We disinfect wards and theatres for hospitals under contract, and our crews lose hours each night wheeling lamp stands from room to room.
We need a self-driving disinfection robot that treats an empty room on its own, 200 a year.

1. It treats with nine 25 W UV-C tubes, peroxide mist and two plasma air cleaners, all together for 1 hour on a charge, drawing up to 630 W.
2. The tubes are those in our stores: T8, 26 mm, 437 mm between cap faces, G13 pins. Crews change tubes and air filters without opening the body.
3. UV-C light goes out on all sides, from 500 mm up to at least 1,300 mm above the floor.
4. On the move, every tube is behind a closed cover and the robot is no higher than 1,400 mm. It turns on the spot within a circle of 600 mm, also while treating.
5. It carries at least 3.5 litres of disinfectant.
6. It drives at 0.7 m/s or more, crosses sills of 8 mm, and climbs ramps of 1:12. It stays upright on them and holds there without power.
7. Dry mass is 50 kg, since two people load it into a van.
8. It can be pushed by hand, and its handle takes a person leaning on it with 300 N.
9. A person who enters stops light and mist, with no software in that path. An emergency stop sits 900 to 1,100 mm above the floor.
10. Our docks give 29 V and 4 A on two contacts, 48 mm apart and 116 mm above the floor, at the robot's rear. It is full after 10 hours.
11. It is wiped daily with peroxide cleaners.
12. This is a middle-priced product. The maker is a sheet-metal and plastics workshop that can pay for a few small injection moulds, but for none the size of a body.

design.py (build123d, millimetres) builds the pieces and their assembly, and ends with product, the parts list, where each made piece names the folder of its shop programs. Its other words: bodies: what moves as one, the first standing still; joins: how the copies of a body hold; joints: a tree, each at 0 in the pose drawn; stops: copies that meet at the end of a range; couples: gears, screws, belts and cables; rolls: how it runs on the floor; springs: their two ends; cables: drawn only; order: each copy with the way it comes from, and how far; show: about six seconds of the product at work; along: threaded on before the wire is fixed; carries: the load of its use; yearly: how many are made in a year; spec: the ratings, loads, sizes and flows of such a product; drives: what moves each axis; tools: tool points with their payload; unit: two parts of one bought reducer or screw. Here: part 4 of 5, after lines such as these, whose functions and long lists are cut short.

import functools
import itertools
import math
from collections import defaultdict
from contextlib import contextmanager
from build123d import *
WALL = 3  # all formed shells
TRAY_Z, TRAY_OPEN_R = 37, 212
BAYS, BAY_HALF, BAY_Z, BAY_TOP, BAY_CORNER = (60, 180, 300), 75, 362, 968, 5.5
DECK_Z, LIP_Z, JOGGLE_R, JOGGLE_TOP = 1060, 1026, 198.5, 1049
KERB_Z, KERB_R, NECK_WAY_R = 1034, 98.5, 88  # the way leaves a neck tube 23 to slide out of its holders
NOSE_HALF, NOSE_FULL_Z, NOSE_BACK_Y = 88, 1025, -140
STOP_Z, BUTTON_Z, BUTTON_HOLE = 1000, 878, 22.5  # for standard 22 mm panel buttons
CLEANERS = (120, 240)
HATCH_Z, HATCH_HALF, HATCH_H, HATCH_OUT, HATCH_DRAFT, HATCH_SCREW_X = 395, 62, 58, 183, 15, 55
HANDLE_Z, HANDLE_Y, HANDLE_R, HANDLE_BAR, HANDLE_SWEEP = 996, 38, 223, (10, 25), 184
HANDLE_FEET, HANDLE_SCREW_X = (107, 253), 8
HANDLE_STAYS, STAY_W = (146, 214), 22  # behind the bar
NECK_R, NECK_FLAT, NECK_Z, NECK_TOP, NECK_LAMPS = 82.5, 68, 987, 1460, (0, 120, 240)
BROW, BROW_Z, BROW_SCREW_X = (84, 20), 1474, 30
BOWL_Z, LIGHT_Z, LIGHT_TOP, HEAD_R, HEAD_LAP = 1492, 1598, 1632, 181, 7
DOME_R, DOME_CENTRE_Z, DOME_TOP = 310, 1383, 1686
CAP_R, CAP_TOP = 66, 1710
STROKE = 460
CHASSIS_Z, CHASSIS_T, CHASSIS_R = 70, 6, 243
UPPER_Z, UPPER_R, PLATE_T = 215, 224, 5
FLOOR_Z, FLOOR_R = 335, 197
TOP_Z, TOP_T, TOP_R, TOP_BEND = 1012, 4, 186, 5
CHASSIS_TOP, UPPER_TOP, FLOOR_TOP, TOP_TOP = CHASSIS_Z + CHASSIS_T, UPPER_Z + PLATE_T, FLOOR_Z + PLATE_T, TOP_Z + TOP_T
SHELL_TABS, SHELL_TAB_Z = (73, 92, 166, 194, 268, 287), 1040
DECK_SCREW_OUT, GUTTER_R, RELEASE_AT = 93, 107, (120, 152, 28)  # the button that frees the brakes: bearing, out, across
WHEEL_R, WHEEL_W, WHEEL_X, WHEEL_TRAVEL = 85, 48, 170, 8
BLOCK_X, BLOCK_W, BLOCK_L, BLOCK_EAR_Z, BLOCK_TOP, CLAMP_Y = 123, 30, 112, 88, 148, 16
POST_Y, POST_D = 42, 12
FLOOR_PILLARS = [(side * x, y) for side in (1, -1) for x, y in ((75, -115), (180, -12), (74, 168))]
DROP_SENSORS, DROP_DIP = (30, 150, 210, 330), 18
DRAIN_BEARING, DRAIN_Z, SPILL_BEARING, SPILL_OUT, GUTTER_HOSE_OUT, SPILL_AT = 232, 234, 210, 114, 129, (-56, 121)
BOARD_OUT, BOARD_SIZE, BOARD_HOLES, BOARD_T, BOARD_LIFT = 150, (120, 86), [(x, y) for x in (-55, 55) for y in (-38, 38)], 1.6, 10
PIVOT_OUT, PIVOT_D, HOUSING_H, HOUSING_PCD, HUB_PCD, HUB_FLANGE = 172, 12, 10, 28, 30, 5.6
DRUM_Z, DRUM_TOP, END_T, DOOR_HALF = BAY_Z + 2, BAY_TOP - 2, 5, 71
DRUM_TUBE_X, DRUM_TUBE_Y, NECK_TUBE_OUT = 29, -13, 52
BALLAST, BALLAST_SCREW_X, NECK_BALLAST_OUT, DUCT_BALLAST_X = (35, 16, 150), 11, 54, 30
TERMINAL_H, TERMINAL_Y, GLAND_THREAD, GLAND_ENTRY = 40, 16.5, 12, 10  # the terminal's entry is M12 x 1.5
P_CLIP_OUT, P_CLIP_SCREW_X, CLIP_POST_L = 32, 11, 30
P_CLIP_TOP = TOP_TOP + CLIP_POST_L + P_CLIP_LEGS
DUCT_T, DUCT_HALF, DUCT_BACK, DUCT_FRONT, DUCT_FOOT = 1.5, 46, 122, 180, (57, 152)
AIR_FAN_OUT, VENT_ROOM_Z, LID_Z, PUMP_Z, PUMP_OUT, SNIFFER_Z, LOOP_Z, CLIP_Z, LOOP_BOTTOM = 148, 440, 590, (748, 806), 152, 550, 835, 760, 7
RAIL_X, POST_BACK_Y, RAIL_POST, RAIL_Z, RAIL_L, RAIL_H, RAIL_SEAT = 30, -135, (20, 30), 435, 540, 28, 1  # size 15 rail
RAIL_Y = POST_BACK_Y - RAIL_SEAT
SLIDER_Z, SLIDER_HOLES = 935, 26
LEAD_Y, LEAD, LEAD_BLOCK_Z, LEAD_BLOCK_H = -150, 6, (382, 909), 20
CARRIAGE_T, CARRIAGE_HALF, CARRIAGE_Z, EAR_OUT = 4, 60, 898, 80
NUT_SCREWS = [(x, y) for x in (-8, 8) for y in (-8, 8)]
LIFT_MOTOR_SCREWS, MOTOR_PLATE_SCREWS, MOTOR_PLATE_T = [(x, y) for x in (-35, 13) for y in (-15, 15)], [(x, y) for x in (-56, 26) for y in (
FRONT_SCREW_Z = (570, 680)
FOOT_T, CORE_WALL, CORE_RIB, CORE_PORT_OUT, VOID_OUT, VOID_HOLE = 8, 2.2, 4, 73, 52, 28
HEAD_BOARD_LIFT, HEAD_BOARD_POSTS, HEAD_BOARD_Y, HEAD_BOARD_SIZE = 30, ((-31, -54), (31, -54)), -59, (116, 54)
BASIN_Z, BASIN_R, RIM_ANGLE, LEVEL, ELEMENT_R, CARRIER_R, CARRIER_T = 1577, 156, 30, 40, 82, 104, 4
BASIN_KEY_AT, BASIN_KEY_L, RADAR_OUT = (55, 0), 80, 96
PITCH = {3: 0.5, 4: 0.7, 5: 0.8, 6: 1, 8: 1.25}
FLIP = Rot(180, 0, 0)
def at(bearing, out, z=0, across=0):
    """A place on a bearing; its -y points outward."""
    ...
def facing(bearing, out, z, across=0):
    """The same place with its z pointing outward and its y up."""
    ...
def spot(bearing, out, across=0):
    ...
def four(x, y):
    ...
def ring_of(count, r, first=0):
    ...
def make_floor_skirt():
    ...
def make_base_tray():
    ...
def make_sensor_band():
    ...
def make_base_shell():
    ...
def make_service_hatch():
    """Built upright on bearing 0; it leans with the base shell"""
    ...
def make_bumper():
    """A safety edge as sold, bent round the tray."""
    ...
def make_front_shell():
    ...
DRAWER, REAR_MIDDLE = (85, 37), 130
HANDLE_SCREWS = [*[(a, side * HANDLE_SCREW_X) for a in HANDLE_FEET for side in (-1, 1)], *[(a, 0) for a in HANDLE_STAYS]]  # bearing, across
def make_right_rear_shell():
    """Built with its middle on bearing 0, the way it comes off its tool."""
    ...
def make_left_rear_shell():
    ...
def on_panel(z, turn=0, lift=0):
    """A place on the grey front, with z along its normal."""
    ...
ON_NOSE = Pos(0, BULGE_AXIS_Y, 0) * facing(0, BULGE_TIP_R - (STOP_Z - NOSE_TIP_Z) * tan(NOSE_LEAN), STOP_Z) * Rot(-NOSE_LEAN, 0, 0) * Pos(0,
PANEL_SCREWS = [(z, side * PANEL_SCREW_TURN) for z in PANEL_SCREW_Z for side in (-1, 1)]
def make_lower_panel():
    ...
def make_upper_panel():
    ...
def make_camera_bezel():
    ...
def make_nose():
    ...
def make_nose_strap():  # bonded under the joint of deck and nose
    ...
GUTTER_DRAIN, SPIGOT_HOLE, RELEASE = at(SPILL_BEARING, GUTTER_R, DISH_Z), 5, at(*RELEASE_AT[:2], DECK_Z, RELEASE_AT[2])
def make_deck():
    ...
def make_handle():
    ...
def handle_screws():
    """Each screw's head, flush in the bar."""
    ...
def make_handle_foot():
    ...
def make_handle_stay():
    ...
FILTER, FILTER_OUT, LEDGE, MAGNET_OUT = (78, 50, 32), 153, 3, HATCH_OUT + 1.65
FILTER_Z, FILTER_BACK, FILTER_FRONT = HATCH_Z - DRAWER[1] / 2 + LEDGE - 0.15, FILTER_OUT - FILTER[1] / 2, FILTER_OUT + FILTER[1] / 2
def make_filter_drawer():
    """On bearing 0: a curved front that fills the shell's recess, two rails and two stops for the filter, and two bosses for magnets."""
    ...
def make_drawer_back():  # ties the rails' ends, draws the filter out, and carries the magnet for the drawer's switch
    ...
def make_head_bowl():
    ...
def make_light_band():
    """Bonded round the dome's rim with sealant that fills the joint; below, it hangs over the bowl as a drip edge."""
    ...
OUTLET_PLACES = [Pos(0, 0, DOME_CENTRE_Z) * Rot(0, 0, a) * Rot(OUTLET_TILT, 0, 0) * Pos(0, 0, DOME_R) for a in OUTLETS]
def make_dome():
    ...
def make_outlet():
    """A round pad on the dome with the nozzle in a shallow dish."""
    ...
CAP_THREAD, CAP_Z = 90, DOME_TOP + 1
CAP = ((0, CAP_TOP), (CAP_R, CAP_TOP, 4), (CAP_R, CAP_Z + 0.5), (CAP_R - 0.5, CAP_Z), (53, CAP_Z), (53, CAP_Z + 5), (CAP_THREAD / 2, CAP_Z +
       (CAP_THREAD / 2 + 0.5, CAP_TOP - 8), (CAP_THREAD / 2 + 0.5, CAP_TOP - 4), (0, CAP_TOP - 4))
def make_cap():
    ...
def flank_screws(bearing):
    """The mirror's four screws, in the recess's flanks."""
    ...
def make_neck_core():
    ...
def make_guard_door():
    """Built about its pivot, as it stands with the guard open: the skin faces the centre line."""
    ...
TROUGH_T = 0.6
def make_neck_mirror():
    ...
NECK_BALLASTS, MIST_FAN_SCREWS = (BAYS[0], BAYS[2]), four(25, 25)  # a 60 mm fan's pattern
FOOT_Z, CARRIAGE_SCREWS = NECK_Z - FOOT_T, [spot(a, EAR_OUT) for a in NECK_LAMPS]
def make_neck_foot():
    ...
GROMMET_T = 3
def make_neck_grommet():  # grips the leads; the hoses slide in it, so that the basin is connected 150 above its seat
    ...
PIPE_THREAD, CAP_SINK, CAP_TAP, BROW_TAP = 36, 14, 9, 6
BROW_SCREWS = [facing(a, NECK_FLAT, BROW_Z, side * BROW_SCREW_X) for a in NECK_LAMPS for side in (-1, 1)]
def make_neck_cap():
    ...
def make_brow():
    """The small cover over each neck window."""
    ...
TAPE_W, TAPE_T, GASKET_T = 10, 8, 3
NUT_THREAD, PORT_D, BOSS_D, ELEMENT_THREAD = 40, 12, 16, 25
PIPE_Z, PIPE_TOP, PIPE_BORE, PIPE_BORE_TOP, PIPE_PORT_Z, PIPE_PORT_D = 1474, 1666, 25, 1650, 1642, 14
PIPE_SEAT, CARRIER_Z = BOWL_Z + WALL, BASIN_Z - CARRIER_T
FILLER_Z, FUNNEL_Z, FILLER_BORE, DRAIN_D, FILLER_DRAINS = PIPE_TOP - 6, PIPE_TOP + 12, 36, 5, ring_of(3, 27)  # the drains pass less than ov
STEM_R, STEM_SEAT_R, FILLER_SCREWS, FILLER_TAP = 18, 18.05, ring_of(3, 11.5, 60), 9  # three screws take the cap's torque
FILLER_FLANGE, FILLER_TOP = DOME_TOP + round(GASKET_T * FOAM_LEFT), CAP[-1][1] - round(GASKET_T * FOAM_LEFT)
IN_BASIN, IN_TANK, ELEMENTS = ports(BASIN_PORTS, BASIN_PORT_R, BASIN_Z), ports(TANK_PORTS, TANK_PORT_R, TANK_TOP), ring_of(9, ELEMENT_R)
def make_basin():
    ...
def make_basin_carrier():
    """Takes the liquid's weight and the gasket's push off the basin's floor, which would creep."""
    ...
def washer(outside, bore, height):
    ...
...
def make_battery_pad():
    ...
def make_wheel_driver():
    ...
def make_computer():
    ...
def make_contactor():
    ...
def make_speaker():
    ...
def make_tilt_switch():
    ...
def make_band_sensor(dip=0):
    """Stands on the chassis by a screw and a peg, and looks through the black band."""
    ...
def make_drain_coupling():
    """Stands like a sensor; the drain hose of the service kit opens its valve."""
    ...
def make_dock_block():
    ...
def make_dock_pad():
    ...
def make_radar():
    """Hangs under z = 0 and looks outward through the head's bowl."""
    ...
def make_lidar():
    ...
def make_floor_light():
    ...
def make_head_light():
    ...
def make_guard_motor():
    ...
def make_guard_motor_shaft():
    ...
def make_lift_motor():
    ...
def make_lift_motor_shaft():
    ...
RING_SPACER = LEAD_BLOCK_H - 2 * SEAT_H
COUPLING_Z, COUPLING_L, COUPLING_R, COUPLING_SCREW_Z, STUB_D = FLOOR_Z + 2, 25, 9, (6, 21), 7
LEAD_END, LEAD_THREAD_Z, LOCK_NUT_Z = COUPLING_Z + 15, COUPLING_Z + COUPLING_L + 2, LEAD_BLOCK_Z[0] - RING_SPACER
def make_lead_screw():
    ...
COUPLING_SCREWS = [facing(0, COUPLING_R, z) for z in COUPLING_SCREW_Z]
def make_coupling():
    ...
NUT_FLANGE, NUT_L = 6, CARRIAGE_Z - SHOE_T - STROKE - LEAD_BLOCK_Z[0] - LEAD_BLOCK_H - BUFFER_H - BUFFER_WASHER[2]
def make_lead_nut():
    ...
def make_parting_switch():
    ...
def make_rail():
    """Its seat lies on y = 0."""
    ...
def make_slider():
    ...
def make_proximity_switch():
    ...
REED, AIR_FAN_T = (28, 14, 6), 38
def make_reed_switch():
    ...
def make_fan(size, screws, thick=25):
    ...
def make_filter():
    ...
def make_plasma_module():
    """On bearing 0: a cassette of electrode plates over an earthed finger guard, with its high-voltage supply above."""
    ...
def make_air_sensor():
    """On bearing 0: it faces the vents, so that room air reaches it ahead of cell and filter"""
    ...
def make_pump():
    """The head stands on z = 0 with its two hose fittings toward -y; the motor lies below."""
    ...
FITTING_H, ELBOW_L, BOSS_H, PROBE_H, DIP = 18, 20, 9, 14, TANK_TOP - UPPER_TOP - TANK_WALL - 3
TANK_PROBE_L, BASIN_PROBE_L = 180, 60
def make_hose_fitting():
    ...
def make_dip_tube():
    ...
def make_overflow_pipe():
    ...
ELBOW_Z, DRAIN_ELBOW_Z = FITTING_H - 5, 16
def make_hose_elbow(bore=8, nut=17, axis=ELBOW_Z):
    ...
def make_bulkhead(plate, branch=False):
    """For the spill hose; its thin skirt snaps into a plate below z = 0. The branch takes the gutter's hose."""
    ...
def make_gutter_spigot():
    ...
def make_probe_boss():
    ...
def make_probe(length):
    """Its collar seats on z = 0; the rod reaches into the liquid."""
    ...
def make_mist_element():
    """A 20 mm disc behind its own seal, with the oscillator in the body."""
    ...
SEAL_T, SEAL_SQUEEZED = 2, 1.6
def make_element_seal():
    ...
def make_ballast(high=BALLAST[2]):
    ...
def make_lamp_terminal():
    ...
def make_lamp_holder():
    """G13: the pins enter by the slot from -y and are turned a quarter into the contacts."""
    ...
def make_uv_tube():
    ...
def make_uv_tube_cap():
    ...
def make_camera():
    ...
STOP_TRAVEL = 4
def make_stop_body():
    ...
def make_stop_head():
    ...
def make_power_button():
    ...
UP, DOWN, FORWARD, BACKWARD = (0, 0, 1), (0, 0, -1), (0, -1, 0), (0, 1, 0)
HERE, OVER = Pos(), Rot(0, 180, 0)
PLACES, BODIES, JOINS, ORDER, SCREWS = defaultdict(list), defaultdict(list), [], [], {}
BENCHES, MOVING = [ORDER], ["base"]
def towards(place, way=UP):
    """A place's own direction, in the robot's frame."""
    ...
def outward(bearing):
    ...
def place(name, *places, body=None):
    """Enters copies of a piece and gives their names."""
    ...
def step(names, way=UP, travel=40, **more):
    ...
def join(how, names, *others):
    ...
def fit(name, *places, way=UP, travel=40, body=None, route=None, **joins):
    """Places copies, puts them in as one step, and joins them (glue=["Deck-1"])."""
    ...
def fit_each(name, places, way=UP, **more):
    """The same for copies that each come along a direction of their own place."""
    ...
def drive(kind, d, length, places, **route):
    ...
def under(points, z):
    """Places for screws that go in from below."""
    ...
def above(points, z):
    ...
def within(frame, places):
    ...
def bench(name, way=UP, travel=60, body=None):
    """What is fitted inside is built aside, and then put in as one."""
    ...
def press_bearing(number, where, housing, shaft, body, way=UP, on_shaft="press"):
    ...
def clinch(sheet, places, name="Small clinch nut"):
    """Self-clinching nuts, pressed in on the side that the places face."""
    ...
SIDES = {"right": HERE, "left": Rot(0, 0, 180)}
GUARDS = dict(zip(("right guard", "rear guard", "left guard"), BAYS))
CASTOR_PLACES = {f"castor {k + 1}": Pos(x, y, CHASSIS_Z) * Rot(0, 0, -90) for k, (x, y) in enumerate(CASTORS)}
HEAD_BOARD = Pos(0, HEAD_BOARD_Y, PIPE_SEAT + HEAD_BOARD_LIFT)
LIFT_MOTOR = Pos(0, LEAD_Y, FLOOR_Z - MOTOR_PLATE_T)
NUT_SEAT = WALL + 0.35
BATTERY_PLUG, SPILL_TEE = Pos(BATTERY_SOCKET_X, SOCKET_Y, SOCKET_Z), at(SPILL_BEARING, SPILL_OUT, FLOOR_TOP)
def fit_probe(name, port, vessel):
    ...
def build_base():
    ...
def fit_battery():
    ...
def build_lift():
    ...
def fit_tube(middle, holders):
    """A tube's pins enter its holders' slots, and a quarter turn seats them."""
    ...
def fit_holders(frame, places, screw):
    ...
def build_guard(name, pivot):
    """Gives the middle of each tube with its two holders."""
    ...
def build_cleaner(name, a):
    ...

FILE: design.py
def build_barrel():
    """Gives the places of the tubes, which go in when the shells are on."""
    with bench("bay floor", travel=90):
        floor = fit("Bay floor")
        fit("Cable bush 22", *above(HARNESS_WAYS, FLOOR_TOP), press=floor)
        fit("Cable bush 10", *above(at_pivots(SWITCH_WAYS), FLOOR_TOP), press=floor)
        fit("Spill tee", SPILL_TEE, snap=floor)
        with bench("lift"):
            build_lift()
        drive("Countersunk", 5, 16, under(POST_SCREWS, FLOOR_Z))
        with bench("lift drive", DOWN):
            fit("Motor plate", (0, LEAD_Y, FLOOR_Z))
            step(place("Lift motor", LIFT_MOTOR) + place("Lift motor shaft", LIFT_MOTOR * Rot(0, 0, -90), body="lead screw"), DOWN)
            drive("Countersunk", 4, 10, within(LIFT_MOTOR, above(LIFT_MOTOR_SCREWS, MOTOR_PLATE_T)))
        drive("Button", 4, 8, within(LIFT_MOTOR, under(MOTOR_PLATE_SCREWS, 0)))
        fit("Set screw M4x6", Pos(0, LEAD_Y, COUPLING_Z) * COUPLING_SCREWS[0], way=FORWARD, travel=8, body="lead screw")
        for k, (name, a) in enumerate(GUARDS.items()):
            pivot = at(a, PIVOT_OUT)
            step(place("Guard motor", pivot * Pos(0, 0, FLOOR_Z)) + place("Guard motor shaft", pivot * Pos(0, 0, FLOOR_Z), body=name), DOWN)
            housing = fit("Bearing housing", pivot * Pos(0, 0, FLOOR_TOP))
            press_bearing(6801, pivot * Pos(0, 0, FLOOR_TOP + HOUSING_H - BEARING_H), housing, f"Guard hub-{k + 1}", name, on_shaft="glue")
        drive("Cap", 3, 20, above(at_pivots(HOUSING_SCREWS), FLOOR_TOP + HOUSING_H))
        fit("Stop post", *[at(a, PIVOT_OUT, FLOOR_TOP) * Pos(*p) for a in BAYS for p in STOP_POSTS])
        fit("Guard switch", *[at(a, PIVOT_OUT, FLOOR_TOP) * Pos(x, y) * Rot(0, 0, math.copysign(90, -x)) for a in BAYS for x, y in SWITCH_SCREWS])
        drive("Button", 4, 12, above(at_pivots(SWITCH_SCREWS), FLOOR_TOP + 8))
        for name, a in zip(SIDES, CLEANERS):
            with bench(name + " air cleaner", outward(a), 100):
                build_cleaner(name, a)
        drive("Button", 4, 10, under(DUCT_SCREWS, FLOOR_Z))
        fit("Air fan", *[at(a, AIR_FAN_OUT, FLOOR_Z - AIR_FAN_T) for a in CLEANERS], way=DOWN)
        drive("Cap", 4, 45, [q for a in CLEANERS for q in within(at(a, AIR_FAN_OUT), under(AIR_FAN_SCREWS, FLOOR_Z - AIR_FAN_T))])
    drive("Countersunk", 6, 16, above(FLOOR_PILLARS, FLOOR_TOP))
    for name, a in GUARDS.items():
        with bench(name + " liner", travel=700):
            clinch(fit("Bay liner", at(a, PIVOT_OUT)), within(at(a, PIVOT_OUT), under(LINER_SCREWS, TOP_Z - 1)), "Frame clinch nut")
        drive("Button", 4, 6, within(at(a, PIVOT_OUT), above(LINER_SCREWS, FLOOR_TOP + 1)), path=[(0, 0, 40), tuple(Vector(outward(a)) * 120)])  # in by the open bay, where the driver stands upright
    tubes = {}
    for name, a in GUARDS.items():
        with bench(name, travel=700, body=name):
            tubes[name] = build_guard(name, at(a, PIVOT_OUT))
    with bench("top plate", travel=170):
        plate = fit("Top plate")
        fit_each("Clinch nut", [facing(a, HANDLE_TAB_OUT - TOP_T, HANDLE_Z, x) * FLIP for a, x in HANDLE_SCREWS], travel=10, press=plate)
        fit("Cable bush 22", *[at(a, DUCT_FOOT[1], TOP_TOP) for a in CLEANERS], press=plate)
        fit("Cable bush 16", at(SPILL_BEARING, GUTTER_R, TOP_TOP), press=plate)
        fit("Cable bush 10", (*spot(*RELEASE_AT), TOP_TOP), press=plate)
        fit("Clip post", *above(CLIP_POSTS, TOP_TOP))
        drive("Button", 5, 16, under(CLIP_POSTS, TOP_Z))
        fit("Ballast", *HANGING_BALLASTS, way=DOWN)
        drive("Button", 3, 10, above(HANGING_SCREWS, TOP_TOP))
    for k, (name, a) in enumerate(GUARDS.items()):
        with bench(name + " upper bearing"):
            housing = fit("Bearing housing", at(a, PIVOT_OUT, TOP_TOP))
            press_bearing(6801, at(a, PIVOT_OUT, TOP_TOP + HOUSING_H - BEARING_H), housing, f"Guard pivot-{k + 1}", name, on_shaft="glue")
    drive("Cap", 3, 14, above(at_pivots(HOUSING_SCREWS), TOP_TOP + HOUSING_H))
    drive("Button", 5, 16, above(POST_SCREWS, TOP_TOP))
    drive("Button", 4, 8, above(at_pivots(LINER_SCREWS) + DUCT_SCREWS, TOP_TOP))
    for p in P_CLIPS:  # each is tightened with its guard half turned, the cable untwisted and not taut
        step(place("P-clip band", p) + place("P-clip liner", p))
    fit("Clip washer", *above(CLIP_POSTS, P_CLIP_TOP))
    drive("Button", 5, 8, above(CLIP_POSTS, P_CLIP_TOP + CLIP_WASHER[2]))
    with bench("front bracket", FORWARD):
        clinch(fit("Front bracket"), [on_panel(z, turn, -WALL - LEG_GAP - BRACKET_T) * FLIP for z, turn in PANEL_SCREWS])
        fit_each("Camera spacer", [facing(0, BRACKET_T - POST_FRONT_Y, z) for z in CAMERA_SCREW_Z])
        fit("Camera", way=FORWARD)
        drive("Countersunk", 3, 30, [facing(0, -POST_FRONT_Y, z) * FLIP for z in CAMERA_SCREW_Z])
    drive("Button", 4, 10, [facing(0, BRACKET_T - POST_FRONT_Y, z, x) for z in FRONT_SCREW_Z for x in (-RAIL_X, RAIL_X)])
    return tubes


def build_neck():
    lamps = [at(a, NECK_TUBE_OUT) for a in NECK_LAMPS]
    fit("Neck core")
    fit_each("Neck mirror", [Rot(0, 0, a) for a in NECK_LAMPS], FORWARD)
    drive("Button", 3, 5, [p * Pos(0, 0, TROUGH_T) for a in NECK_LAMPS for p in flank_screws(a)])
    with bench("neck foot", DOWN, 160):
        foot = fit("Neck foot")
        fit("Neck grommet", (0, 0, FOOT_Z - GROMMET_T), way=DOWN, glue=foot)
        fit("Cable bush 8", *under([spot(a, NECK_BALLAST_OUT) for a in NECK_BALLASTS], FOOT_Z), way=DOWN, press=foot)
        lower = fit_holders(Pos(0, 0, NECK_Z), lamps, 8)
        fit("Ballast", *[at(a, NECK_BALLAST_OUT, NECK_Z) for a in NECK_BALLASTS])
        drive("Countersunk", 3, 12, under([spot(a, NECK_BALLAST_OUT, x) for a in NECK_BALLASTS for x in (-BALLAST_SCREW_X, BALLAST_SCREW_X)], FOOT_Z))
        fit("Mist fan", (0, 0, FOOT_Z - 25), way=DOWN)
        drive("Button", 4, 30, under(MIST_FAN_SCREWS, FOOT_Z - 25))
    drive("Countersunk", 5, 16, under(ring_of(3, CORE_PORT_OUT, BAYS[0]), FOOT_Z))
    with bench("neck cap"):
        fit("Neck cap")
        upper = fit_holders(Pos(0, 0, NECK_TOP), [p * OVER for p in lamps], 10)
        fit_each("Brow", [facing(a, NECK_FLAT, BROW_Z) for a in NECK_LAMPS])
        drive("Button", 3, 8, [p * Pos(0, 0, WALL) for p in BROW_SCREWS])
    drive("Cap", 5, 30, above(ring_of(3, CORE_PORT_OUT, BAYS[0]), BOWL_Z - CAP_SINK))
    for p, low, high in zip(lamps, lower, upper):
        fit_tube(Pos(0, 0, (NECK_Z + NECK_TOP) / 2) * p, (low, high))

def build_shells():
    with bench("front", FORWARD, 260):
        shell = fit("Front shell")
        lower = fit("Lower panel", way=FORWARD, glue=shell)
        fit("Upper panel", way=FORWARD, glue=shell)
        fit("Camera bezel", way=FORWARD, glue=lower)
        fit_each("Power button", [on_panel(BUTTON_Z, 0, 0.1)])
        fit_each("Button nut", [on_panel(BUTTON_Z, 0, -NUT_SEAT) * FLIP])
    fit_each("Panel screw", [on_panel(z, turn) for z, turn in PANEL_SCREWS], travel=10)
    for name, a in zip(("Right rear shell", "Left rear shell"), CLEANERS):
        fit(name, Rot(0, 0, math.copysign(REAR_MIDDLE, 180 - a)), way=outward(a), travel=200)
    drive("Countersunk", 4, 8, [facing(a, JOGGLE_R, SHELL_TAB_Z) for a in SHELL_TABS])
    for name, a in zip(SIDES, CLEANERS):
        drive("Button", 3, 6, [facing(a, HATCH_OUT, HATCH_Z, x) for x in (-HATCH_SCREW_X, HATCH_SCREW_X)])
        with bench(name + " drawer", outward(a), 90, name + " drawer"):
            drawer = fit("Filter drawer", Rot(0, 0, a))
            fit_each("Magnet", [facing(a, MAGNET_OUT, HATCH_Z, x) for x in (-HATCH_SCREW_X, HATCH_SCREW_X)], DOWN, travel=10, glue=drawer)
            back = fit_each("Drawer back", [facing(a, FILTER_BACK, HATCH_Z) * FLIP], glue=drawer)
            fit_each("Magnet", [facing(a, FILTER_BACK, HATCH_Z) * FLIP], travel=10, glue=back)
            fit("Filter", at(a, FILTER_OUT + 0.2, FILTER_Z), rests=drawer)
    with bench("handle", BACKWARD, 220):
        fit("Handle")
        for name, bearings in (("Handle foot", HANDLE_FEET), ("Handle stay", HANDLE_STAYS)):
            for turn, a in zip((HERE, OVER), bearings):
                fit(name, at(a, 0, HANDLE_Z) * turn, way=outward(a + 180))
    drive("Countersunk", 5, 45, handle_screws()[:-2])
    drive("Countersunk", 5, 65, handle_screws()[-2:])
    fit("Deck spacer", *[at(a, DECK_SCREW_OUT, TOP_TOP) for a in NECK_LAMPS])
    with bench("deck", travel=560):
        deck = fit("Deck")
        fit("Wiper", (0, 0, KERB_Z - WALL - WIPER_T), way=DOWN, glue=deck)
        fit("Gutter spigot", GUTTER_DRAIN, way=DOWN, glue=deck)
        fit("Release button", RELEASE)
        fit("Button nut", RELEASE * Pos(0, 0, -WALL) * FLIP, way=DOWN)
        nose = fit("Nose", way=DOWN, travel=130)
        fit("Nose strap", (0, NOSE_BACK_Y, DECK_Z - 2 * WALL), way=DOWN, glue=deck + nose)
        step(place("Stop button", ON_NOSE) + place("Stop button head", ON_NOSE, body="stop button"), towards(ON_NOSE))
        fit_each("Button nut", [ON_NOSE * Pos(0, 0, -WALL) * FLIP])
    drive("Button", 4, 25, above([spot(a, DECK_SCREW_OUT) for a in NECK_LAMPS], KERB_Z))


ELEMENT_Z = BASIN_Z + WALL + SEAL_SQUEEZED


def build_head():
    fit("Head bowl")
    fit("Stand pipe", glue=["Neck cap-1"])  # thread sealant that locks
    fit("Basin key", (*BASIN_KEY_AT, PIPE_SEAT))
    fit("Long standoff", *above(HEAD_BOARD_POSTS, PIPE_SEAT))
    fit("Head board", HEAD_BOARD)
    drive("Button", 3, 6, within(HEAD_BOARD, above(HEAD_BOARD_HOLES, HEAD_BOARD_T)))
    fit("O-ring", (0, 0, BASIN_Z - 0.7), travel=110)
    with bench("basin", travel=130):
        basin = fit("Basin")
        for name, port in (("Hose fitting", "feed"), ("Hose fitting", "return"), ("Overflow pipe", "overflow")):
            fit(name, IN_BASIN[port] * FLIP, way=DOWN, travel=60, weld=basin)
        fit_probe("Basin probe", IN_BASIN["probe"] * FLIP, basin)
        fit("Basin carrier", (0, 0, CARRIER_Z), way=DOWN)
        fit("Element seal", *above(ELEMENTS, BASIN_Z + WALL))
        fit("Mist element", *above(ELEMENTS, ELEMENT_Z))
        fit("Element nut", *under(ELEMENTS, CARRIER_Z), way=DOWN)
        fit("People radar", *[at(a, RADAR_OUT, CARRIER_Z) for a in BAYS], way=DOWN)
        drive("Button", 3, 6, under([spot(a, RADAR_OUT) for a in BAYS], CARRIER_Z - FLANGE_T))
    fit("Basin nut", (0, 0, BASIN_Z + WALL), travel=110)
    with bench("dome", travel=70):
        dome = fit("Dome")
        fit_each("Outlet", OUTLET_PLACES, travel=15, glue=dome)
        fit("Basin gasket", way=DOWN, glue=dome)
        fit("Filler gasket", (0, 0, DOME_TOP), glue=dome)
        with bench("light band", DOWN):
            band = fit("Light band")
            fit("Head light", (0, 0, LIGHT_Z + HEAD_LAP + 5), glue=band)
        join("glue", band, *dome)
    fit("Filler neck")
    fit("Filler screw", *above(FILLER_SCREWS, FUNNEL_Z), travel=22)
    with bench("cap", body="cap"):
        cap = fit("Cap")
        fit("Cap liner", (0, 0, CAP[-1][1] - GASKET_T), way=DOWN, glue=cap)


build_base()
GUARD_TUBES = build_barrel()
MOVING.append("neck")
with bench("neck", travel=110):
    build_neck()
drive("Cap", 5, 16, above(CARRIAGE_SCREWS, NECK_Z))
MOVING.append("base")
build_shells()
for guard, tubes in GUARD_TUBES.items():
    MOVING.append(guard)
    for tube in tubes:
        fit_tube(*tube)
MOVING.append("neck")
build_head()
MOVING.append("base")
fit_battery()


def copies(name, part):
    return [p * part for p in PLACES[name]]


if __name__ == "__main__":
    assembly = Compound(children=[
        *copies("Floor skirt", make_floor_skirt()),  # Floor skirt
        *copies("Base tray", make_base_tray()),  # Base tray
        *copies("Bumper", make_bumper()),  # Bumper
        *copies("Sensor band", make_sensor_band()),  # Sensor band
        *copies("Base shell", make_base_shell()),  # Base shell
        *copies("Service hatch", make_service_hatch()),  # Service hatch
        *copies("Hatch insert", make_flanged_insert()),  # Hatch insert
        *copies("Slot wall", make_slot_wall()),  # Slot wall
        *copies("Lidar", make_lidar()),  # Lidar
        *copies("Floor light", make_floor_light()),  # Floor light
        *copies("Front shell", make_front_shell()),  # Front shell
        *copies("Right rear shell", make_right_rear_shell()),  # Right rear shell
        *copies("Left rear shell", make_left_rear_shell()),  # Left rear shell
        *copies("Lower panel", make_lower_panel()),  # Lower panel
        *copies("Upper panel", make_upper_panel()),  # Upper panel
        *copies("Camera bezel", make_camera_bezel()),  # Camera bezel
        *copies("Camera", make_camera()),  # Camera
        *copies("Panel screw", make_screw("Button", 3, 8)),  # Panel screw
        *copies("Power button", make_power_button()),  # Power button
        *copies("Release button", make_power_button()),  # Release button
        *copies("Nose", make_nose()),  # Nose
        *copies("Stop button", make_stop_body()),  # Stop button
        *copies("Stop button head", make_stop_head()),  # Stop button head
        *copies("Deck", make_deck()),  # Deck
        *copies("Handle", make_handle()),  # Handle
        *copies("Handle foot", make_handle_foot()),  # Handle foot
        *copies("Handle stay", make_handle_stay()),  # Handle stay
        *copies("Filter drawer", make_filter_drawer()),  # Filter drawer
        *copies("Guard door", make_guard_door()),  # Guard door
        *copies("Guard end", make_guard_end()),  # Guard end
        *copies("Guard mirror", make_guard_mirror()),  # Guard mirror
        *copies("Lamp shelf", make_lamp_shelf()),  # Lamp shelf
        *copies("Lamp holder", make_lamp_holder()),  # Lamp holder
        *copies("UV tube", make_uv_tube()),  # UV tube
        *copies("UV tube cap", make_uv_tube_cap()),  # UV tube cap
        *copies("Neck core", make_neck_core()),  # Neck core
        *copies("Neck mirror", make_neck_mirror()),  # Neck mirror
        *copies("Neck cap", make_neck_cap()),  # Neck cap
        *copies("Brow", make_brow()),  # Brow
        *copies("Head bowl", make_head_bowl()),  # Head bowl
        *copies("Light band", make_light_band()),  # Light band
        *copies("Dome", make_dome()),  # Dome
        *copies("Outlet", make_outlet()),  # Outlet
        *copies("Cap", make_cap()),  # Cap
        *copies("Chassis plate", make_chassis_plate()),  # Chassis plate
        *copies("Cable bush 16", make_cable_bush(16, 5.5)),  # Cable bush 16
        *copies("Castor plate", make_castor_plate()),  # Castor plate
        *copies("Castor fork", make_castor_fork()),  # Castor fork
        *copies("Castor wheel", make_castor_wheel()),  # Castor wheel
        *copies("Axle block", make_axle_block()),  # Axle block
        *copies("Post bush", washer(BUSH_D, POST_D + 0.02, BUSH_L)),  # Post bush
        *copies("Hub motor stator", make_hub_motor_stator()),  # Hub motor stator
        *copies("Hub motor rotor", make_hub_motor_rotor()),  # Hub motor rotor
        *copies("Hub motor tyre", make_hub_motor_tyre()),  # Hub motor tyre
        *copies("Axle clamp", make_axle_clamp()),  # Axle clamp
        *copies("Spring post", make_spring_post()),  # Spring post
        *copies("Stop washer", make_stop_washer()),  # Stop washer
        *copies("Wheel spring", make_wheel_spring()),  # Wheel spring
        *copies("Base pillar", make_base_pillar()),  # Base pillar
        *copies("Battery strap", make_battery_strap()),  # Battery strap
        *copies("Battery pad", make_battery_pad()),  # Battery pad
        *copies("Wheel driver", make_wheel_driver()),  # Wheel driver
        *copies("Computer", make_computer()),  # Computer
        *copies("Contactor", make_contactor()),  # Contactor
        *copies("Speaker", make_speaker()),  # Speaker
        *copies("Tilt switch", make_tilt_switch()),  # Tilt switch
        *copies("Sonar", make_band_sensor()),  # Sonar
        *copies("People sensor", make_band_sensor()),  # People sensor
        *copies("Dock block", make_dock_block()),  # Dock block
        *copies("Dock pad", make_dock_pad()),  # Dock pad
        *copies("Drop sensor", make_band_sensor(DROP_DIP)),  # Drop sensor
        *copies("Drain coupling", make_drain_coupling()),  # Drain coupling
        *copies("Spill outlet", make_bulkhead(CHASSIS_T)),  # Spill outlet
        *copies("Spill tee", make_bulkhead(FLOOR_TOP - FLOOR_Z, True)),  # Spill tee
        *copies("Gutter spigot", make_gutter_spigot()),  # Gutter spigot
        *copies("Tray spacer", washer(8, 4.3, CHASSIS_Z - TRAY_Z - WALL)),  # Tray spacer
        *copies("Upper plate", make_upper_plate()),  # Upper plate
        *copies("Cable bush 24", make_cable_bush(24, 5.5)),  # Cable bush 24
        *copies("Edge trim", make_edge_trim()),  # Edge trim
        *copies("Floor pillar", make_floor_pillar()),  # Floor pillar
        *copies("Lidar bracket", make_lidar_bracket()),  # Lidar bracket
        *copies("Tank", make_tank()),  # Tank
        *copies("Hose fitting", make_hose_fitting()),  # Hose fitting
        *copies("Dip tube", make_dip_tube()),  # Dip tube
        *copies("Hose elbow", make_hose_elbow()),  # Hose elbow
        *copies("Drain elbow", make_hose_elbow(5, 13, DRAIN_ELBOW_Z)),  # Drain elbow
        *copies("Probe boss", make_probe_boss()),  # Probe boss
        *copies("Probe O-ring", make_o_ring(PORT_D)),  # Probe O-ring
        *copies("Tank probe", make_probe(TANK_PROBE_L)),  # Tank probe
        *copies("Tank collar", make_tank_collar()),  # Tank collar
        *copies("Short standoff", make_standoff(BOARD_LIFT, 6)),  # Short standoff
        *copies("Power board", make_power_board()),  # Power board
        *copies("Control board", make_control_board()),  # Control board
        *copies("Bay floor", make_bay_floor()),  # Bay floor
        *copies("Cable bush 22", make_cable_bush(22, 5.5)),  # Cable bush 22
        *copies("Cable bush 10", make_cable_bush(10, 5.5)),  # Cable bush 10
        *copies("Lead screw", make_lead_screw()),  # Lead screw
        *copies("Lead nut", make_lead_nut()),  # Lead nut
        *copies("Nut shoe", make_nut_shoe()),  # Nut shoe
        *copies("Parting switch", make_parting_switch()),  # Parting switch
        *copies("Distance ring", washer(12, 8.05, RING_SPACER)),  # Distance ring
        *copies("Screw nut", make_screw_nut()),  # Screw nut
        *copies("Dowel", make_dowel()),  # Dowel
        *copies("Carriage", make_carriage()),  # Carriage
        *copies("Cable bush 8", make_cable_bush(8, 4.5)),  # Cable bush 8
        *copies("Screw block", make_screw_block()),  # Screw block
        *copies("Bearing 608 outer ring", washer(SEAT_D, 12.6, SEAT_H)),  # Bearing 608 outer ring
        *copies("Bearing 608 inner ring", washer(12.5, 8, SEAT_H)),  # Bearing 608 inner ring
        *copies("Lift buffer", make_lift_buffer()),  # Lift buffer
        *copies("Buffer washer", washer(*BUFFER_WASHER)),  # Buffer washer
        *copies("Coupling", make_coupling()),  # Coupling
        *copies("Rail post", make_rail_post()),  # Rail post
        *copies("Slider", make_slider()),  # Slider
        *copies("Rail", make_rail()),  # Rail
        *copies("Lift switch", make_proximity_switch()),  # Lift switch
        *copies("Motor plate", make_motor_plate()),  # Motor plate
        *copies("Lift motor", make_lift_motor()),  # Lift motor
        *copies("Lift motor shaft", make_lift_motor_shaft()),  # Lift motor shaft
        *copies("Set screw M4x6", make_set_screw(6)),  # Set screw M4x6
        *copies("Air fan", make_fan(80, AIR_FAN_SCREWS, AIR_FAN_T)),  # Air fan
        *copies("Guard motor", make_guard_motor()),  # Guard motor
        *copies("Guard motor shaft", make_guard_motor_shaft()),  # Guard motor shaft
        *copies("Bearing housing", make_bearing_housing()),  # Bearing housing
        *copies("Bearing 6801 outer ring", washer(BEARING_D, 15, BEARING_H)),  # Bearing 6801 outer ring
        *copies("Bearing 6801 inner ring", washer(14.9, PIVOT_D, BEARING_H)),  # Bearing 6801 inner ring
        *copies("Stop post", make_standoff(STOP_POST_L, PLATE_T, 5)),  # Stop post
        *copies("Guard switch", make_proximity_switch()),  # Guard switch
        *copies("Bay liner", make_bay_liner()),  # Bay liner
        *copies("Air duct", make_air_duct()),  # Air duct
        *copies("Small clinch nut", make_clinch_nut(3)),  # Small clinch nut
        *copies("Frame clinch nut", make_clinch_nut(4)),  # Frame clinch nut
        *copies("Drawer switch", make_reed_switch()),  # Drawer switch
        *copies("Vent floor", make_vent_floor()),  # Vent floor
        *copies("Filter seat", make_filter_seat()),  # Filter seat
        *copies("Filter gasket", make_filter_gasket()),  # Filter gasket
        *copies("Plasma module", make_plasma_module()),  # Plasma module
        *copies("Duct lid", make_duct_lid()),  # Duct lid
        *copies("Pump", make_pump()),  # Pump
        *copies("Cable grip 7", make_cable_grip("supply")),  # Cable grip 7
        *copies("Cable grip 4", make_cable_grip("bus")),  # Cable grip 4
        *copies("Cable clip 7", make_push_clip("supply")),  # Cable clip 7
        *copies("Cable clip 4", make_push_clip("bus")),  # Cable clip 4
        *copies("Hose clip", make_push_clip("overflow")),  # Hose clip
        *copies("Air sensor", make_air_sensor()),  # Air sensor
        *copies("Guard flag", make_standoff(FLAG_L, END_T, 5)),  # Guard flag
        *copies("Guard hub", make_guard_hub()),  # Guard hub
        *copies("Cable bush 12", make_cable_bush(12, 1.5)),  # Cable bush 12
        *copies("Ballast", make_ballast()),  # Ballast
        *copies("Lamp terminal", make_lamp_terminal()),  # Lamp terminal
        *copies("Cable gland", make_cable_gland()),  # Cable gland
        *copies("Cable bush 30", make_cable_bush(LAMP_CABLE_WAY_D, 1.5)),  # Cable bush 30
        *copies("Clip post", make_clip_post()),  # Clip post
        *copies("P-clip band", make_p_clip_band()),  # P-clip band
        *copies("P-clip liner", make_p_clip_liner()),  # P-clip liner
        *copies("Clip washer", washer(*CLIP_WASHER)),  # Clip washer
        *copies("Guard pivot", make_guard_pivot()),  # Guard pivot
        *copies("Top plate", make_top_plate()),  # Top plate
        *copies("Clinch nut", make_clinch_nut(5)),  # Clinch nut
        *copies("Front bracket", make_front_bracket()),  # Front bracket
        *copies("Camera spacer", washer(6, 3.2, CAMERA_SPACER)),  # Camera spacer
        *copies("Neck foot", make_neck_foot()),  # Neck foot
        *copies("Neck grommet", make_neck_grommet()),  # Neck grommet
        *copies("Mist fan", make_fan(60, MIST_FAN_SCREWS)),  # Mist fan
        *copies("Button nut", washer(29, 22, BUTTON_NUT_H)),  # Button nut
        *copies("Magnet", make_magnet()),  # Magnet
        *copies("Drawer back", make_drawer_back()),  # Drawer back
        *copies("Filter", make_filter()),  # Filter
        *copies("Deck spacer", washer(8, 4.3, KERB_Z - WALL - TOP_TOP)),  # Deck spacer
        *copies("Wiper", make_wiper()),  # Wiper
        *copies("Nose strap", make_nose_strap()),  # Nose strap
        *copies("Stand pipe", make_stand_pipe()),  # Stand pipe
        *copies("Long standoff", make_standoff(HEAD_BOARD_LIFT, 10)),  # Long standoff
        *copies("Basin key", make_standoff(BASIN_KEY_L, 10, 5)),  # Basin key
        *copies("People radar", make_radar()),  # People radar
        *copies("Head board", make_head_board()),  # Head board
        *copies("O-ring", make_o_ring(43)),  # O-ring
        *copies("Basin", make_basin()),  # Basin
        *copies("Overflow pipe", make_overflow_pipe()),  # Overflow pipe
        *copies("Basin probe", make_probe(BASIN_PROBE_L)),  # Basin probe
        *copies("Basin carrier", make_basin_carrier()),  # Basin carrier
        *copies("Element seal", make_element_seal()),  # Element seal
        *copies("Mist element", make_mist_element()),  # Mist element
        *copies("Element nut", make_lock_nut(ELEMENT_THREAD, 32, 6)),  # Element nut
        *copies("Basin nut", make_lock_nut(NUT_THREAD, 50, 7)),  # Basin nut
        *copies("Head light", make_head_light()),  # Head light
        *copies("Basin gasket", make_basin_gasket()),  # Basin gasket
        *copies("Filler gasket", make_filler_gasket()),  # Filler gasket
        *copies("Filler neck", make_filler_neck()),  # Filler neck
        *copies("Filler screw", make_screw("Cap", 4, 20)),  # Filler screw
        *copies("Cap liner", make_cap_liner()),  # Cap liner
        *copies("Battery", make_battery()),  # Battery
        *copies("Battery plug", make_battery_plug()),  # Battery plug
        *copies("Battery door", make_battery_door()),  # Battery door
        *copies("Button screw M3x5", make_screw("Button", 3, 5)),  # Button screw M3x5
        *copies("Button screw M3x6", make_screw("Button", 3, 6)),  # Button screw M3x6
        *copies("Button screw M3x8", make_screw("Button", 3, 8)),  # Button screw M3x8
        *copies("Button screw M3x10", make_screw("Button", 3, 10)),  # Button screw M3x10
        *copies("Button screw M3x20", make_screw("Button", 3, 20)),  # Button screw M3x20
        *copies("Button screw M4x6", make_screw("Button", 4, 6)),  # Button screw M4x6
        *copies("Button screw M4x8", make_screw("Button", 4, 8)),  # Button screw M4x8
        *copies("Button screw M4x10", make_screw("Button", 4, 10)),  # Button screw M4x10
        *copies("Button screw M4x12", make_screw("Button", 4, 12)),  # Button screw M4x12
        *copies("Button screw M4x16", make_screw("Button", 4, 16)),  # Button screw M4x16
        *copies("Button screw M4x25", make_screw("Button", 4, 25)),  # Button screw M4x25
        *copies("Button screw M4x30", make_screw("Button", 4, 30)),  # Button screw M4x30
        *copies("Button screw M4x40", make_screw("Button", 4, 40)),  # Button screw M4x40
        *copies("Button screw M5x8", make_screw("Button", 5, 8)),  # Button screw M5x8
        *copies("Button screw M5x16", make_screw("Button", 5, 16)),  # Button screw M5x16
        *copies("Cap screw M3x14", make_screw("Cap", 3, 14)),  # Cap screw M3x14
        *copies("Cap screw M3x20", make_screw("Cap", 3, 20)),  # Cap screw M3x20
        *copies("Cap screw M4x20", make_screw("Cap", 4, 20)),  # Cap screw M4x20
        *copies("Cap screw M4x25", make_screw("Cap", 4, 25)),  # Cap screw M4x25
        *copies("Cap screw M4x45", make_screw("Cap", 4, 45)),  # Cap screw M4x45
        *copies("Cap screw M5x16", make_screw("Cap", 5, 16)),  # Cap screw M5x16
        *copies("Cap screw M5x30", make_screw("Cap", 5, 30)),  # Cap screw M5x30
        *copies("Cap screw M6x16", make_screw("Cap", 6, 16)),  # Cap screw M6x16
        *copies("Countersunk screw M3x8", make_screw("Countersunk", 3, 8)),  # Countersunk screw M3x8
        *copies("Countersunk screw M3x10", make_screw("Countersunk", 3, 10)),  # Countersunk screw M3x10
        *copies("Countersunk screw M3x12", make_screw("Countersunk", 3, 12)),  # Countersunk screw M3x12
        *copies("Countersunk screw M3x30", make_screw("Countersunk", 3, 30)),  # Countersunk screw M3x30
        *copies("Countersunk screw M4x8", make_screw("Countersunk", 4, 8)),  # Countersunk screw M4x8
        *copies("Countersunk screw M4x10", make_screw("Countersunk", 4, 10)),  # Countersunk screw M4x10
        *copies("Countersunk screw M5x16", make_screw("Countersunk", 5, 16)),  # Countersunk screw M5x16
        *copies("Countersunk screw M5x45", make_screw("Countersunk", 5, 45)),  # Countersunk screw M5x45
        *copies("Countersunk screw M5x65", make_screw("Countersunk", 5, 65)),  # Countersunk screw M5x65
        *copies("Countersunk screw M6x16", make_screw("Countersunk", 6, 16)),  # Countersunk screw M6x16
    ])

# ---------------------------------------------------------------- what each piece is
ASA, SHEET, BAR, STEEL, STRONG_STEEL = "ASA", "aluminium 5052-H32", "aluminium 6061-T6", "mild steel S235", "structural steel S355"
WHITE, GREY, BLACK, NATURAL, WHITE_PAINT = "#f2f2ee plastic", "#a4a8ac plastic", "black plastic", "#e6e6de plastic", "#f2f2ee paint"


def thread(d, start, end, pitch=None, male=False):
    return {"male": male, "d": d, "pitch": pitch or PITCH[d], "from": tuple(start), "to": tuple(end)}


def axial(d, low, high, pitch=None, male=False):
    return thread(d, (0, 0, low), (0, 0, high), pitch, male)


def sockets(d, depth, places):
    """Tapped holes below their places."""
    return [thread(d, p.position, (p * Pos(0, 0, -depth)).position) for p in places]


MADE = {
    (ASA, WHITE): ("Base tray", "Base shell", "Front shell", "Right rear shell", "Left rear shell", "Deck", "Nose", "Nose strap", "Handle foot", "Handle stay", "Filter drawer", "Drawer back",
                   "Guard door", "Neck cap", "Brow", "Head bowl", "Dome", "Outlet", "Service hatch"),
    ("acetal (POM)", BLACK): ("Nut shoe",),
    ("PVC", WHITE): ("Cap",),
    (ASA, GREY): ("Lower panel", "Upper panel"),
    (ASA, BLACK): ("Floor skirt", "Sensor band"),
    ("acrylic", "#c8d0e6 plastic"): ("Light band",),
    ("PA12", WHITE_PAINT): ("Camera bezel",),
    ("HDPE", NATURAL): ("Tank", "Basin"),
    ("PVC", "#70747a plastic"): ("Stand pipe", "Filler neck"),
    (SHEET, "aluminium"): ("Upper plate", "Bay floor", "Top plate", "Motor plate", "Lidar bracket", "Bay liner", "Air duct", "Duct lid", "Filter seat", "Neck foot",
                           "Battery strap", "Battery door", "Front bracket", "Basin carrier", "Vent floor"),
    (SHEET, "black paint"): ("Slot wall",),
    (SHEET, WHITE_PAINT): ("Guard end",),
    (SHEET, "polished aluminium"): ("Guard mirror", "Neck mirror", "Lamp shelf"),
    (BAR, "aluminium"): ("Axle block", "Base pillar", "Floor pillar", "Rail post", "Screw block", "Bearing housing", "Guard hub", "Guard pivot"),
    ("aluminium 6063-T6", WHITE_PAINT): ("Handle", "Neck core"),
    (STEEL, "zinc steel"): ("Chassis plate",),
    (STRONG_STEEL, "zinc steel"): ("Axle clamp", "Carriage"),
    ("stainless steel 303", "stainless steel"): ("Spring post",),
    ("spring steel", "steel"): ("Wheel spring",),
    ("rubber EPDM", "black rubber"): ("Stop washer", "Lift buffer", "Wiper", "Neck grommet"),
    ("foam", "grey rubber"): ("Tank collar", "Filter gasket", "Filler gasket", "Cap liner"),
    ("FR4", "green"): ("Power board", "Control board", "Head board"),
}
CASTOR = "swivel castor, top plate 60 x 60, 50 x 20 rubber, 40 kg"
HUB_MOTOR = "brushless hub motor 6.5 inch, 24 V 150 W, 5 N m, with spring-applied brake 4.5 N m 12 W, Hall sensors, encoder and solid tyre"
GUARD_MOTOR = "planetary gear motor 100:1 with encoder, 36 mm, 24 V 0.8 A, 60 rpm, 3 N m"
WORM_MOTOR = "self-locking worm gear motor 24 V 0.8 A, 200 rpm, 0.35 N m, encoder"
LEAD_SCREW = "stainless lead screw Tr12 x 6 with turned ends and flanged bronze nut"
RAIL = "profile rail and carriage 15, standard, 540 long, 11.4 kN"
UV_TUBE = "low-ozone UV-C tube T8 G13, 25 W"
DOCK = "charging contact block 29 V 8 A with cable socket"
STOP = "low emergency stop button 22 mm, twist release, 2 NC, 24 V 3 A"
P_CLIP = "P-clip 4 mm, band 12 wide, rubber-lined steel, M5"
BOUGHT = {  # as sold; material, finish, grams
    "Castor plate": (CASTOR, "zinc steel", "zinc steel", 86),

    "Castor fork": (CASTOR, "zinc steel", "zinc steel", 93),
    "Castor wheel": (CASTOR, "rubber", "grey rubber", 33),
    "Hub motor stator": (HUB_MOTOR, "steel and copper", "steel", 1550),
    "Hub motor rotor": (HUB_MOTOR, "aluminium and steel", "black paint", 1000),
    "Hub motor tyre": (HUB_MOTOR, "rubber", "black rubber", 450),
    "Post bush": ("wrapped PTFE-lined plain bush 12 x 14 x 20", "steel", "steel", 6),
    "Battery": ("LiFePO4 battery pack 25.6 V 30 Ah with 40 A fuse, protection board and thermistor", "ABS", "#24508c plastic", 6500),
    "Battery plug": ("keyed two-pole battery plug with grip, 60 A, anti-spark", "PA6", "#e0a020 plastic", 14),
    "Battery pad": ("self-adhesive foam pad 60 x 150 x 6", "foam", "grey rubber", 6),
    "Basin gasket": ("self-adhesive closed-cell foam strip 10 x 8, 950 long", "foam", "grey rubber", 8),
    "Wheel driver": ("two-channel hub motor servo driver 24 V, 15 A rated and 30 A peak, CAN", "aluminium", "black paint", 430),
    "Computer": ("fanless navigation computer 12 V 25 W with Wi-Fi", "aluminium", "aluminium", 650),
    "Contactor": ("DC contactor 50 A, coil 24 V 3 W", "PBT", BLACK, 130),
    "Speaker": ("speaker 40 mm, 4 ohm 3 W", "steel", "black paint", 35),
    "Tilt switch": ("two-axis tilt switch 24 V, PNP, closed within 2 degrees of level", "PBT", BLACK, 25),
    "Sonar": ("ultrasonic range sensor 5 V, RS485", "ABS", BLACK, 16),
    "People sensor": ("passive infrared motion sensor 5 V, RS485", "ABS", BLACK, 14),
    "Dock block": (DOCK, "PA6", BLACK, 70),
    "Dock pad": (DOCK, "copper", "nickel", 5),
    "Drop sensor": ("time-of-flight drop sensor 5 V, RS485, 1 m", "ABS", BLACK, 14),
    "People radar": ("24 GHz presence radar 24 V 0.5 W, 120 degrees, with a relay contact that is closed while the room is empty", "ABS", BLACK, 8),
    "Lidar": ("2D scanning lidar 12 V 3 W, 10 m", "PC", BLACK, 130),
    "Camera": ("depth camera 5 V 2 W, USB", "aluminium", BLACK, 72),
    "Bumper": ("rubber safety edge with switch strip and 8k2 end resistor, 510 long", "rubber EPDM", "black rubber", 90),
    "Floor light": ("self-adhesive LED strip 24 V 7 W, green", "silicone", "#40e060 plastic", 40),
    "Head light": ("self-adhesive LED strip 24 V 8 W, red and blue", "silicone", "#7090ff plastic", 30),
    **{f"Cable bush {d}": (f"snap-in cable bush (grommet) for a hole of {d}", "PA6", BLACK, d / 40) for d in (8, 10, 12, 16, 22, 24, 30)},
    **{f"Cable grip {d}": (f"snap-in strain relief bush (cable grip) for a cable of {d}", "PA6", BLACK, d / 8) for d in (4, 7)},
    **{f"Cable clip {d}": (f"push-mount P-clip for a cable of {d}", "PA6", BLACK, d / 10) for d in (4, 7)},
    "Hose clip": ("push-mount P-clip for a hose of 12", "PA6", BLACK, 1),
    "P-clip band": (P_CLIP, "zinc steel", "zinc steel", 3.9),
    "P-clip liner": (P_CLIP, "rubber EPDM", "black rubber", 0.5),
    "Clip post": ("steel standoff M5 x 30, tapped through", "zinc steel", "zinc steel", 9.5),
    "Edge trim": ("self-adhesive grommet strip for a plate of 5, cut to length", "PA6", BLACK, 3),
    "Tray spacer": ("aluminium round spacer M4 x 30, plain, outside 8", "aluminium", "aluminium", 2.9),
    "Camera spacer": ("aluminium round spacer M3 x 20, plain, outside 6", "aluminium", "aluminium", 1.1),
    "Deck spacer": ("aluminium round spacer M4 x 15, plain, outside 8", "aluminium", "aluminium", 1.5),
    "Short standoff": ("brass standoff M3 x 10, male and female", "brass", "brass", 2.2),
    "Long standoff": ("brass standoff M3 x 30, male and female", "brass", "brass", 6.8),
    "Guard flag": ("steel standoff M5 x 15, male and female", "zinc steel", "zinc steel", 6.3),
    "Stop post": ("steel standoff M5 x 20, male and female", "zinc steel", "zinc steel", 8.5),
    "Basin key": ("stainless standoff M5 x 80, male and female", "stainless steel 303", "stainless steel", 35),
    "Hatch insert": ("flanged knurled press-in insert M3 for plastics", "brass", "brass", 0.6),
    "Distance ring": ("ground distance ring 8 x 12 x 6", "steel", "steel", 3),
    "Coupling": ("helical beam coupling 18 x 25, bores 7 and 8, 2 N m, for set screws M4", "aluminium", "aluminium", 14),
    "Hose fitting": ("spin-weld hose fitting with clamping nut, hose 8 x 5, HDPE", "HDPE", NATURAL, 2.5),
    "Dip tube": ("spin-weld dip tube with clamping nut, hose 8 x 5, HDPE", "HDPE", NATURAL, 9),
    "Overflow pipe": ("spin-weld overflow pipe with clamping nut, hose 12 x 9, HDPE", "HDPE", NATURAL, 5),
    "Hose elbow": ("spin-weld elbow with clamping nut, hose 12 x 9, HDPE", "HDPE", NATURAL, 4),
    "Drain elbow": ("spin-weld elbow with clamping nut, hose 8 x 5, HDPE", "HDPE", NATURAL, 4),
    "Drain coupling": ("self-closing quick coupling on a foot, hose 8 x 5, PP with FKM seal", "PP", BLACK, 14),
    "Spill tee": ("snap-in bulkhead union for hose 12 x 9 with a branch for hose 8 x 5, PP", "PP", NATURAL, 5),
    "Spill outlet": ("snap-in bulkhead union for hose 12 x 9, PP", "PP", NATURAL, 4),
    "Gutter spigot": ("bonded hose spigot for hose 8 x 5, ABS", "ABS", WHITE, 0.4),
    "Probe boss": ("spin-weld threaded boss M12 x 1 with O-ring seat, HDPE", "HDPE", NATURAL, 2.5),
    "Tank probe": ("capacitive level probe M12 x 1, 180 long, 5 V, PTFE sheath", "PTFE", WHITE, 22),
    "Basin probe": ("capacitive level probe M12 x 1, 60 long, 5 V, PTFE sheath", "PTFE", WHITE, 14),
    "Pump": ("peristaltic pump 24 V 5 W, 200 ml/min, with clamping nuts for hose 8 x 5", "PP", WHITE, 110),
    "Mist element": ("ultrasonic mist element 20 mm, 1.7 MHz, 24 V 19 W, with oscillator and dry-run cut-out", "PP", BLACK, 32),
    "Element seal": ("flat sealing washer 25 x 32 x 2, EPDM", "rubber EPDM", "black rubber", 0.7),
    "Element nut": ("lock nut M25 x 1.5, PP", "PP", GREY, 2.5),
    "Basin nut": ("lock nut M40 x 1.5, PVDF", "PP", WHITE, 10),
    "Mist fan": ("sealed fan 60 x 25, 24 V 3 W", "PBT", BLACK, 65),
    "Air fan": ("high-pressure fan 80 x 38, 24 V 18 W, 300 Pa", "PBT", BLACK, 170),
    "Plasma module": ("plasma air cleaning cell with finger guard, sealed supply and interlock input, 24 V 15 W", "PC", GREY, 210),
    "Drawer switch": ("flat self-adhesive reed switch 24 V 0.5 A, normally open", "ABS", BLACK, 3),
    "Filter": ("pleated PM2.5 filter 78 x 50 x 32", "paper", "white", 14),
    "Air sensor": ("dust, humidity and peroxide sensor 5 V, RS485", "ABS", BLACK, 60),
    "Lead screw": (LEAD_SCREW, "stainless steel 304", "stainless steel", 400),
    "Lead nut": (LEAD_SCREW, "phosphor bronze", "bronze", 46),
    "Rail": (RAIL, "bearing steel", "ground steel", 783),
    "Slider": (RAIL, "bearing steel", "ground steel", 180),
    "Lift motor": (WORM_MOTOR, "steel and zinc", "zinc steel", 360),
    "Lift motor shaft": (WORM_MOTOR, "steel C45", "steel", 17),
    "Guard motor": (GUARD_MOTOR, "steel and zinc", "zinc steel", 409),
    "Guard motor shaft": (GUARD_MOTOR, "steel C45", "steel", 11),
    "Lift switch": ("flat inductive proximity switch 24 V, PNP, 6 mm, end sensing", "PBT", "#e0a020 plastic", 6),
    "Guard switch": ("flat inductive proximity switch 24 V, PNP, 6 mm, top sensing", "PBT", "#e0a020 plastic", 6),
    "Parting switch": ("sealed plunger switch M6, 24 V 0.1 A, normally open", "stainless steel", "stainless steel", 6),
    "Lamp terminal": ("eight-pole push-in terminal box for lamp leads, 250 V 2 A, with an entry M12 x 1.5", "PBT", WHITE, 16),
    "Ballast": ("electronic ballast 24 V DC for one or two 25 W UV-C tubes", "aluminium", "aluminium", 110),
    "Lamp holder": ("G13 lamp holder, UV-proof, with turning clip", "PBT", WHITE, 7),
    "UV tube": (UV_TUBE, "glass", "#b8f4ff plastic", 58),
    "UV tube cap": (UV_TUBE, "aluminium", "aluminium", 4),
    "Stop button": (STOP, "PA6", "#c8c8c4 plastic", 42),
    "Stop button head": (STOP, "PA6", "#c0281e plastic", 9),
    "Power button": ("lit push button 22 mm, 24 V, green", "stainless steel", "#38b060 plastic", 30),
    "Release button": ("sealed push button 22 mm, momentary, 2 NO, 24 V 3 A", "stainless steel", "stainless steel", 30),
    "Button nut": ("fixing ring M22 x 1.5", "PA6", GREY, 3),
}
STANDARD = {**SCREWS, "Panel screw": "ISO7380 M3x8", "Filler screw": "ISO4762 M4x20", "Set screw M4x6": "ISO4026 M4x6", "Screw nut": "ISO7040 M8", "Dowel": "ISO2338 4x12",
            "Clinch nut": "CLINCH M5", "Frame clinch nut": "CLINCH M4", "Small clinch nut": "CLINCH M3", "Cable gland": "GLAND M12", "Clip washer": "ISO7089 M5", "Buffer washer": "ISO7089 M12",
            "Magnet": "MAGNET 6x3", "O-ring": "ORING 43x2", "Probe O-ring": "ORING 12x2", **{f"Bearing {number} {ring} ring": f"BEARING {number}" for number in (608, 6801) for ring in ("inner", "outer")}}
BALLAST_SOCKETS = sockets(3, 8, under([(x, 0) for x in (-BALLAST_SCREW_X, BALLAST_SCREW_X)], 0))
THREADS = {
    "Short standoff": [axial(3, 0, -6, male=True), axial(3, BOARD_LIFT, BOARD_LIFT - 6)],
    "Long standoff": [axial(3, 0, -10, male=True), axial(3, HEAD_BOARD_LIFT, HEAD_BOARD_LIFT - 6)],
    "Basin key": [axial(5, 0, -10, male=True), axial(5, BASIN_KEY_L, BASIN_KEY_L - 6)],
    "Hatch insert": [axial(3, 1, -WALL)],
    "Parting switch": [axial(6, 0, -CARRIAGE_T, male=True)],
    "Coupling": sockets(4, COUPLING_R - MOTOR_SHAFT / 2, COUPLING_SCREWS),
    "Lidar": sockets(3, 7, under(LIDAR_HOLES, 0)),
    "Camera": sockets(3, 9, [Pos(0, CAMERA_BACK_Y, z) * Rot(-90, 0, 0) for z in CAMERA_SCREW_Z]),
    "Guard flag": [axial(5, 0, -END_T, male=True), axial(5, FLAG_L, FLAG_L - 6)],
    "Stop post": [axial(5, 0, -PLATE_T, male=True), axial(5, STOP_POST_L, STOP_POST_L - 6)],
    "Clip post": [axial(5, 0, CLIP_POST_L)],
    "Probe boss": [axial(PORT_D, BOSS_H - 1.5, -WALL, 1)],
    "Tank probe": [axial(PORT_D, -1.5, -11, 1, True)],
    "Basin probe": [axial(PORT_D, -1.5, -11, 1, True)],
    "Mist element": [axial(ELEMENT_THREAD, 0, -22, 1.5, True)],
    "Element nut": [axial(ELEMENT_THREAD, 0, 6, 1.5)],
    "Basin nut": [axial(NUT_THREAD, 0, 7, 1.5)],
    "Lead screw": [axial(8, LEAD_THREAD_Z, LOCK_NUT_Z + 3, male=True)],
    "Lead nut": sockets(3, NUT_FLANGE, above(NUT_SCREWS, 0)),
    "Slider": sockets(4, 5, [facing(180, RAIL_H, z, x) for x, z in four(SLIDER_HOLES / 2, SLIDER_HOLES / 2)]),
    "Lift motor": sockets(4, 7, above(LIFT_MOTOR_SCREWS, 0)),
    "Guard motor": sockets(3, 7, above(HOUSING_SCREWS, 0)),
    "Ballast": BALLAST_SOCKETS,
    "Lamp terminal": [*BALLAST_SOCKETS, axial(GLAND_THREAD, TERMINAL_H, TERMINAL_H - GLAND_ENTRY, 1.5)],
    "Stop button": [axial(22, 0, -16, 1.5, True)],
    **dict.fromkeys(("Power button", "Release button"), [axial(22, 0, -14, 1.5, True)]),
    "Button nut": [axial(22, 0, BUTTON_NUT_H, 1.5)],
    "Neck cap": [axial(PIPE_THREAD, NECK_TOP, BOWL_Z, 2)],
    "Stand pipe": [axial(PIPE_THREAD, PIPE_Z, PIPE_SEAT - 4, 2, True), axial(NUT_THREAD, BASIN_Z + 3, BASIN_Z + 16, 1.5, True)],
    "Filler neck": [axial(CAP_THREAD, FILLER_FLANGE + 7, FILLER_TOP, 2, True)],
    "Cap": [axial(CAP_THREAD, CAP_Z + 5, CAP_TOP - 8, 2)],
}
PIECES = {name: {"folder": name.lower().replace(" ", "_"), "material": material, "finish": finish} for (material, finish), names in MADE.items() for name in names}
PIECES |= {name: dict(zip(("bought", "material", "finish", "grams"), unit)) for name, unit in BOUGHT.items()}
PIECES |= {name: {"bought": standard} for name, standard in STANDARD.items()}
PIECES["Panel screw"]["finish"] = "blackened steel"
PIECES["Cable gland"] |= {"material": "PA6", "finish": GREY}
PIECES["Filler screw"] |= {"material": "stainless steel 316", "finish": "stainless steel"}
PIECES["O-ring"]["material"] = PIECES["Probe O-ring"]["material"] = "rubber FKM"
for name, threads in THREADS.items():
    PIECES[name]["threads"] = threads


# ---------------------------------------------------------------- axes
def joint(name, kind, on, where, axis=UP, moves=None, **more):
    return {"name": name, "type": kind, "on": on, "moves": moves or name, "at": tuple(where.position), "axis": axis, **more}


JOINTS = [
    joint("lift", "slide", "base", Pos(0, RAIL_Y, SLIDER_Z), moves="neck", range=[-STROKE, 0]),
    joint("lead screw", "hinge", "base", Pos(0, LEAD_Y, LEAD_BLOCK_Z[0])),
    *[joint(name, "hinge", "base", at(a, PIVOT_OUT, DRUM_Z), range=[0, 180]) for name, a in GUARDS.items()],  # about 2 degrees past each end the flag meets a stop post
    *[joint(side + " axle", "slide", "base", turn * Pos(BLOCK_X, 0, WHEEL_R), range=[0, WHEEL_TRAVEL], holds_by="load")
      for side, turn in SIDES.items()],  # the range over a level floor; in a hollow the wheel drops as far again, onto its rubber washers
    *[joint(side + " wheel", "hinge", side + " axle", turn * Pos(WHEEL_X, 0, WHEEL_R), (1, 0, 0)) for side, turn in SIDES.items()],
    *[joint(name, "hinge", "base", p) for name, p in CASTOR_PLACES.items()],
    *[joint(name + " wheel", "hinge", name, p * CASTOR_AXLE, (1, 0, 0)) for name, p in CASTOR_PLACES.items()],
    *[joint(side + " drawer", "slide", "base", at(a, HATCH_OUT, HATCH_Z), outward(a), range=[0, 90], comes_out=True) for side, a in zip(SIDES, CLEANERS)],
    joint("stop button", "slide", "base", ON_NOSE, towards(ON_NOSE, DOWN), range=[0, STOP_TRAVEL], holds_by=["Stop button-1", "Stop button head-1"]),
    joint("cap", "screw", "neck", Pos(0, 0, CAP_Z), range=[0, 2880], pitch=2, comes_out=True),
]
LIFT_FORCE = round(0.35 * 2 * math.pi / (LEAD / 1000) * 0.5)  # the worm motor's torque through the screw, at half efficiency
CURRENT_LIMIT = 1 / 0.8  # the bridges give 1 A, the motors are rated 0.8
# ---------------------------------------------------------------- cables and hoses
CABLES, LANES = [], itertools.cycle([(r, z) for r in (113, 119, 124) for z in range(258, 289, 6)])
LEADS, POWER, HOSE, LAMP_WIRE = "black rubber", "#b03020 rubber", "#e8e4d0 rubber", "white rubber"
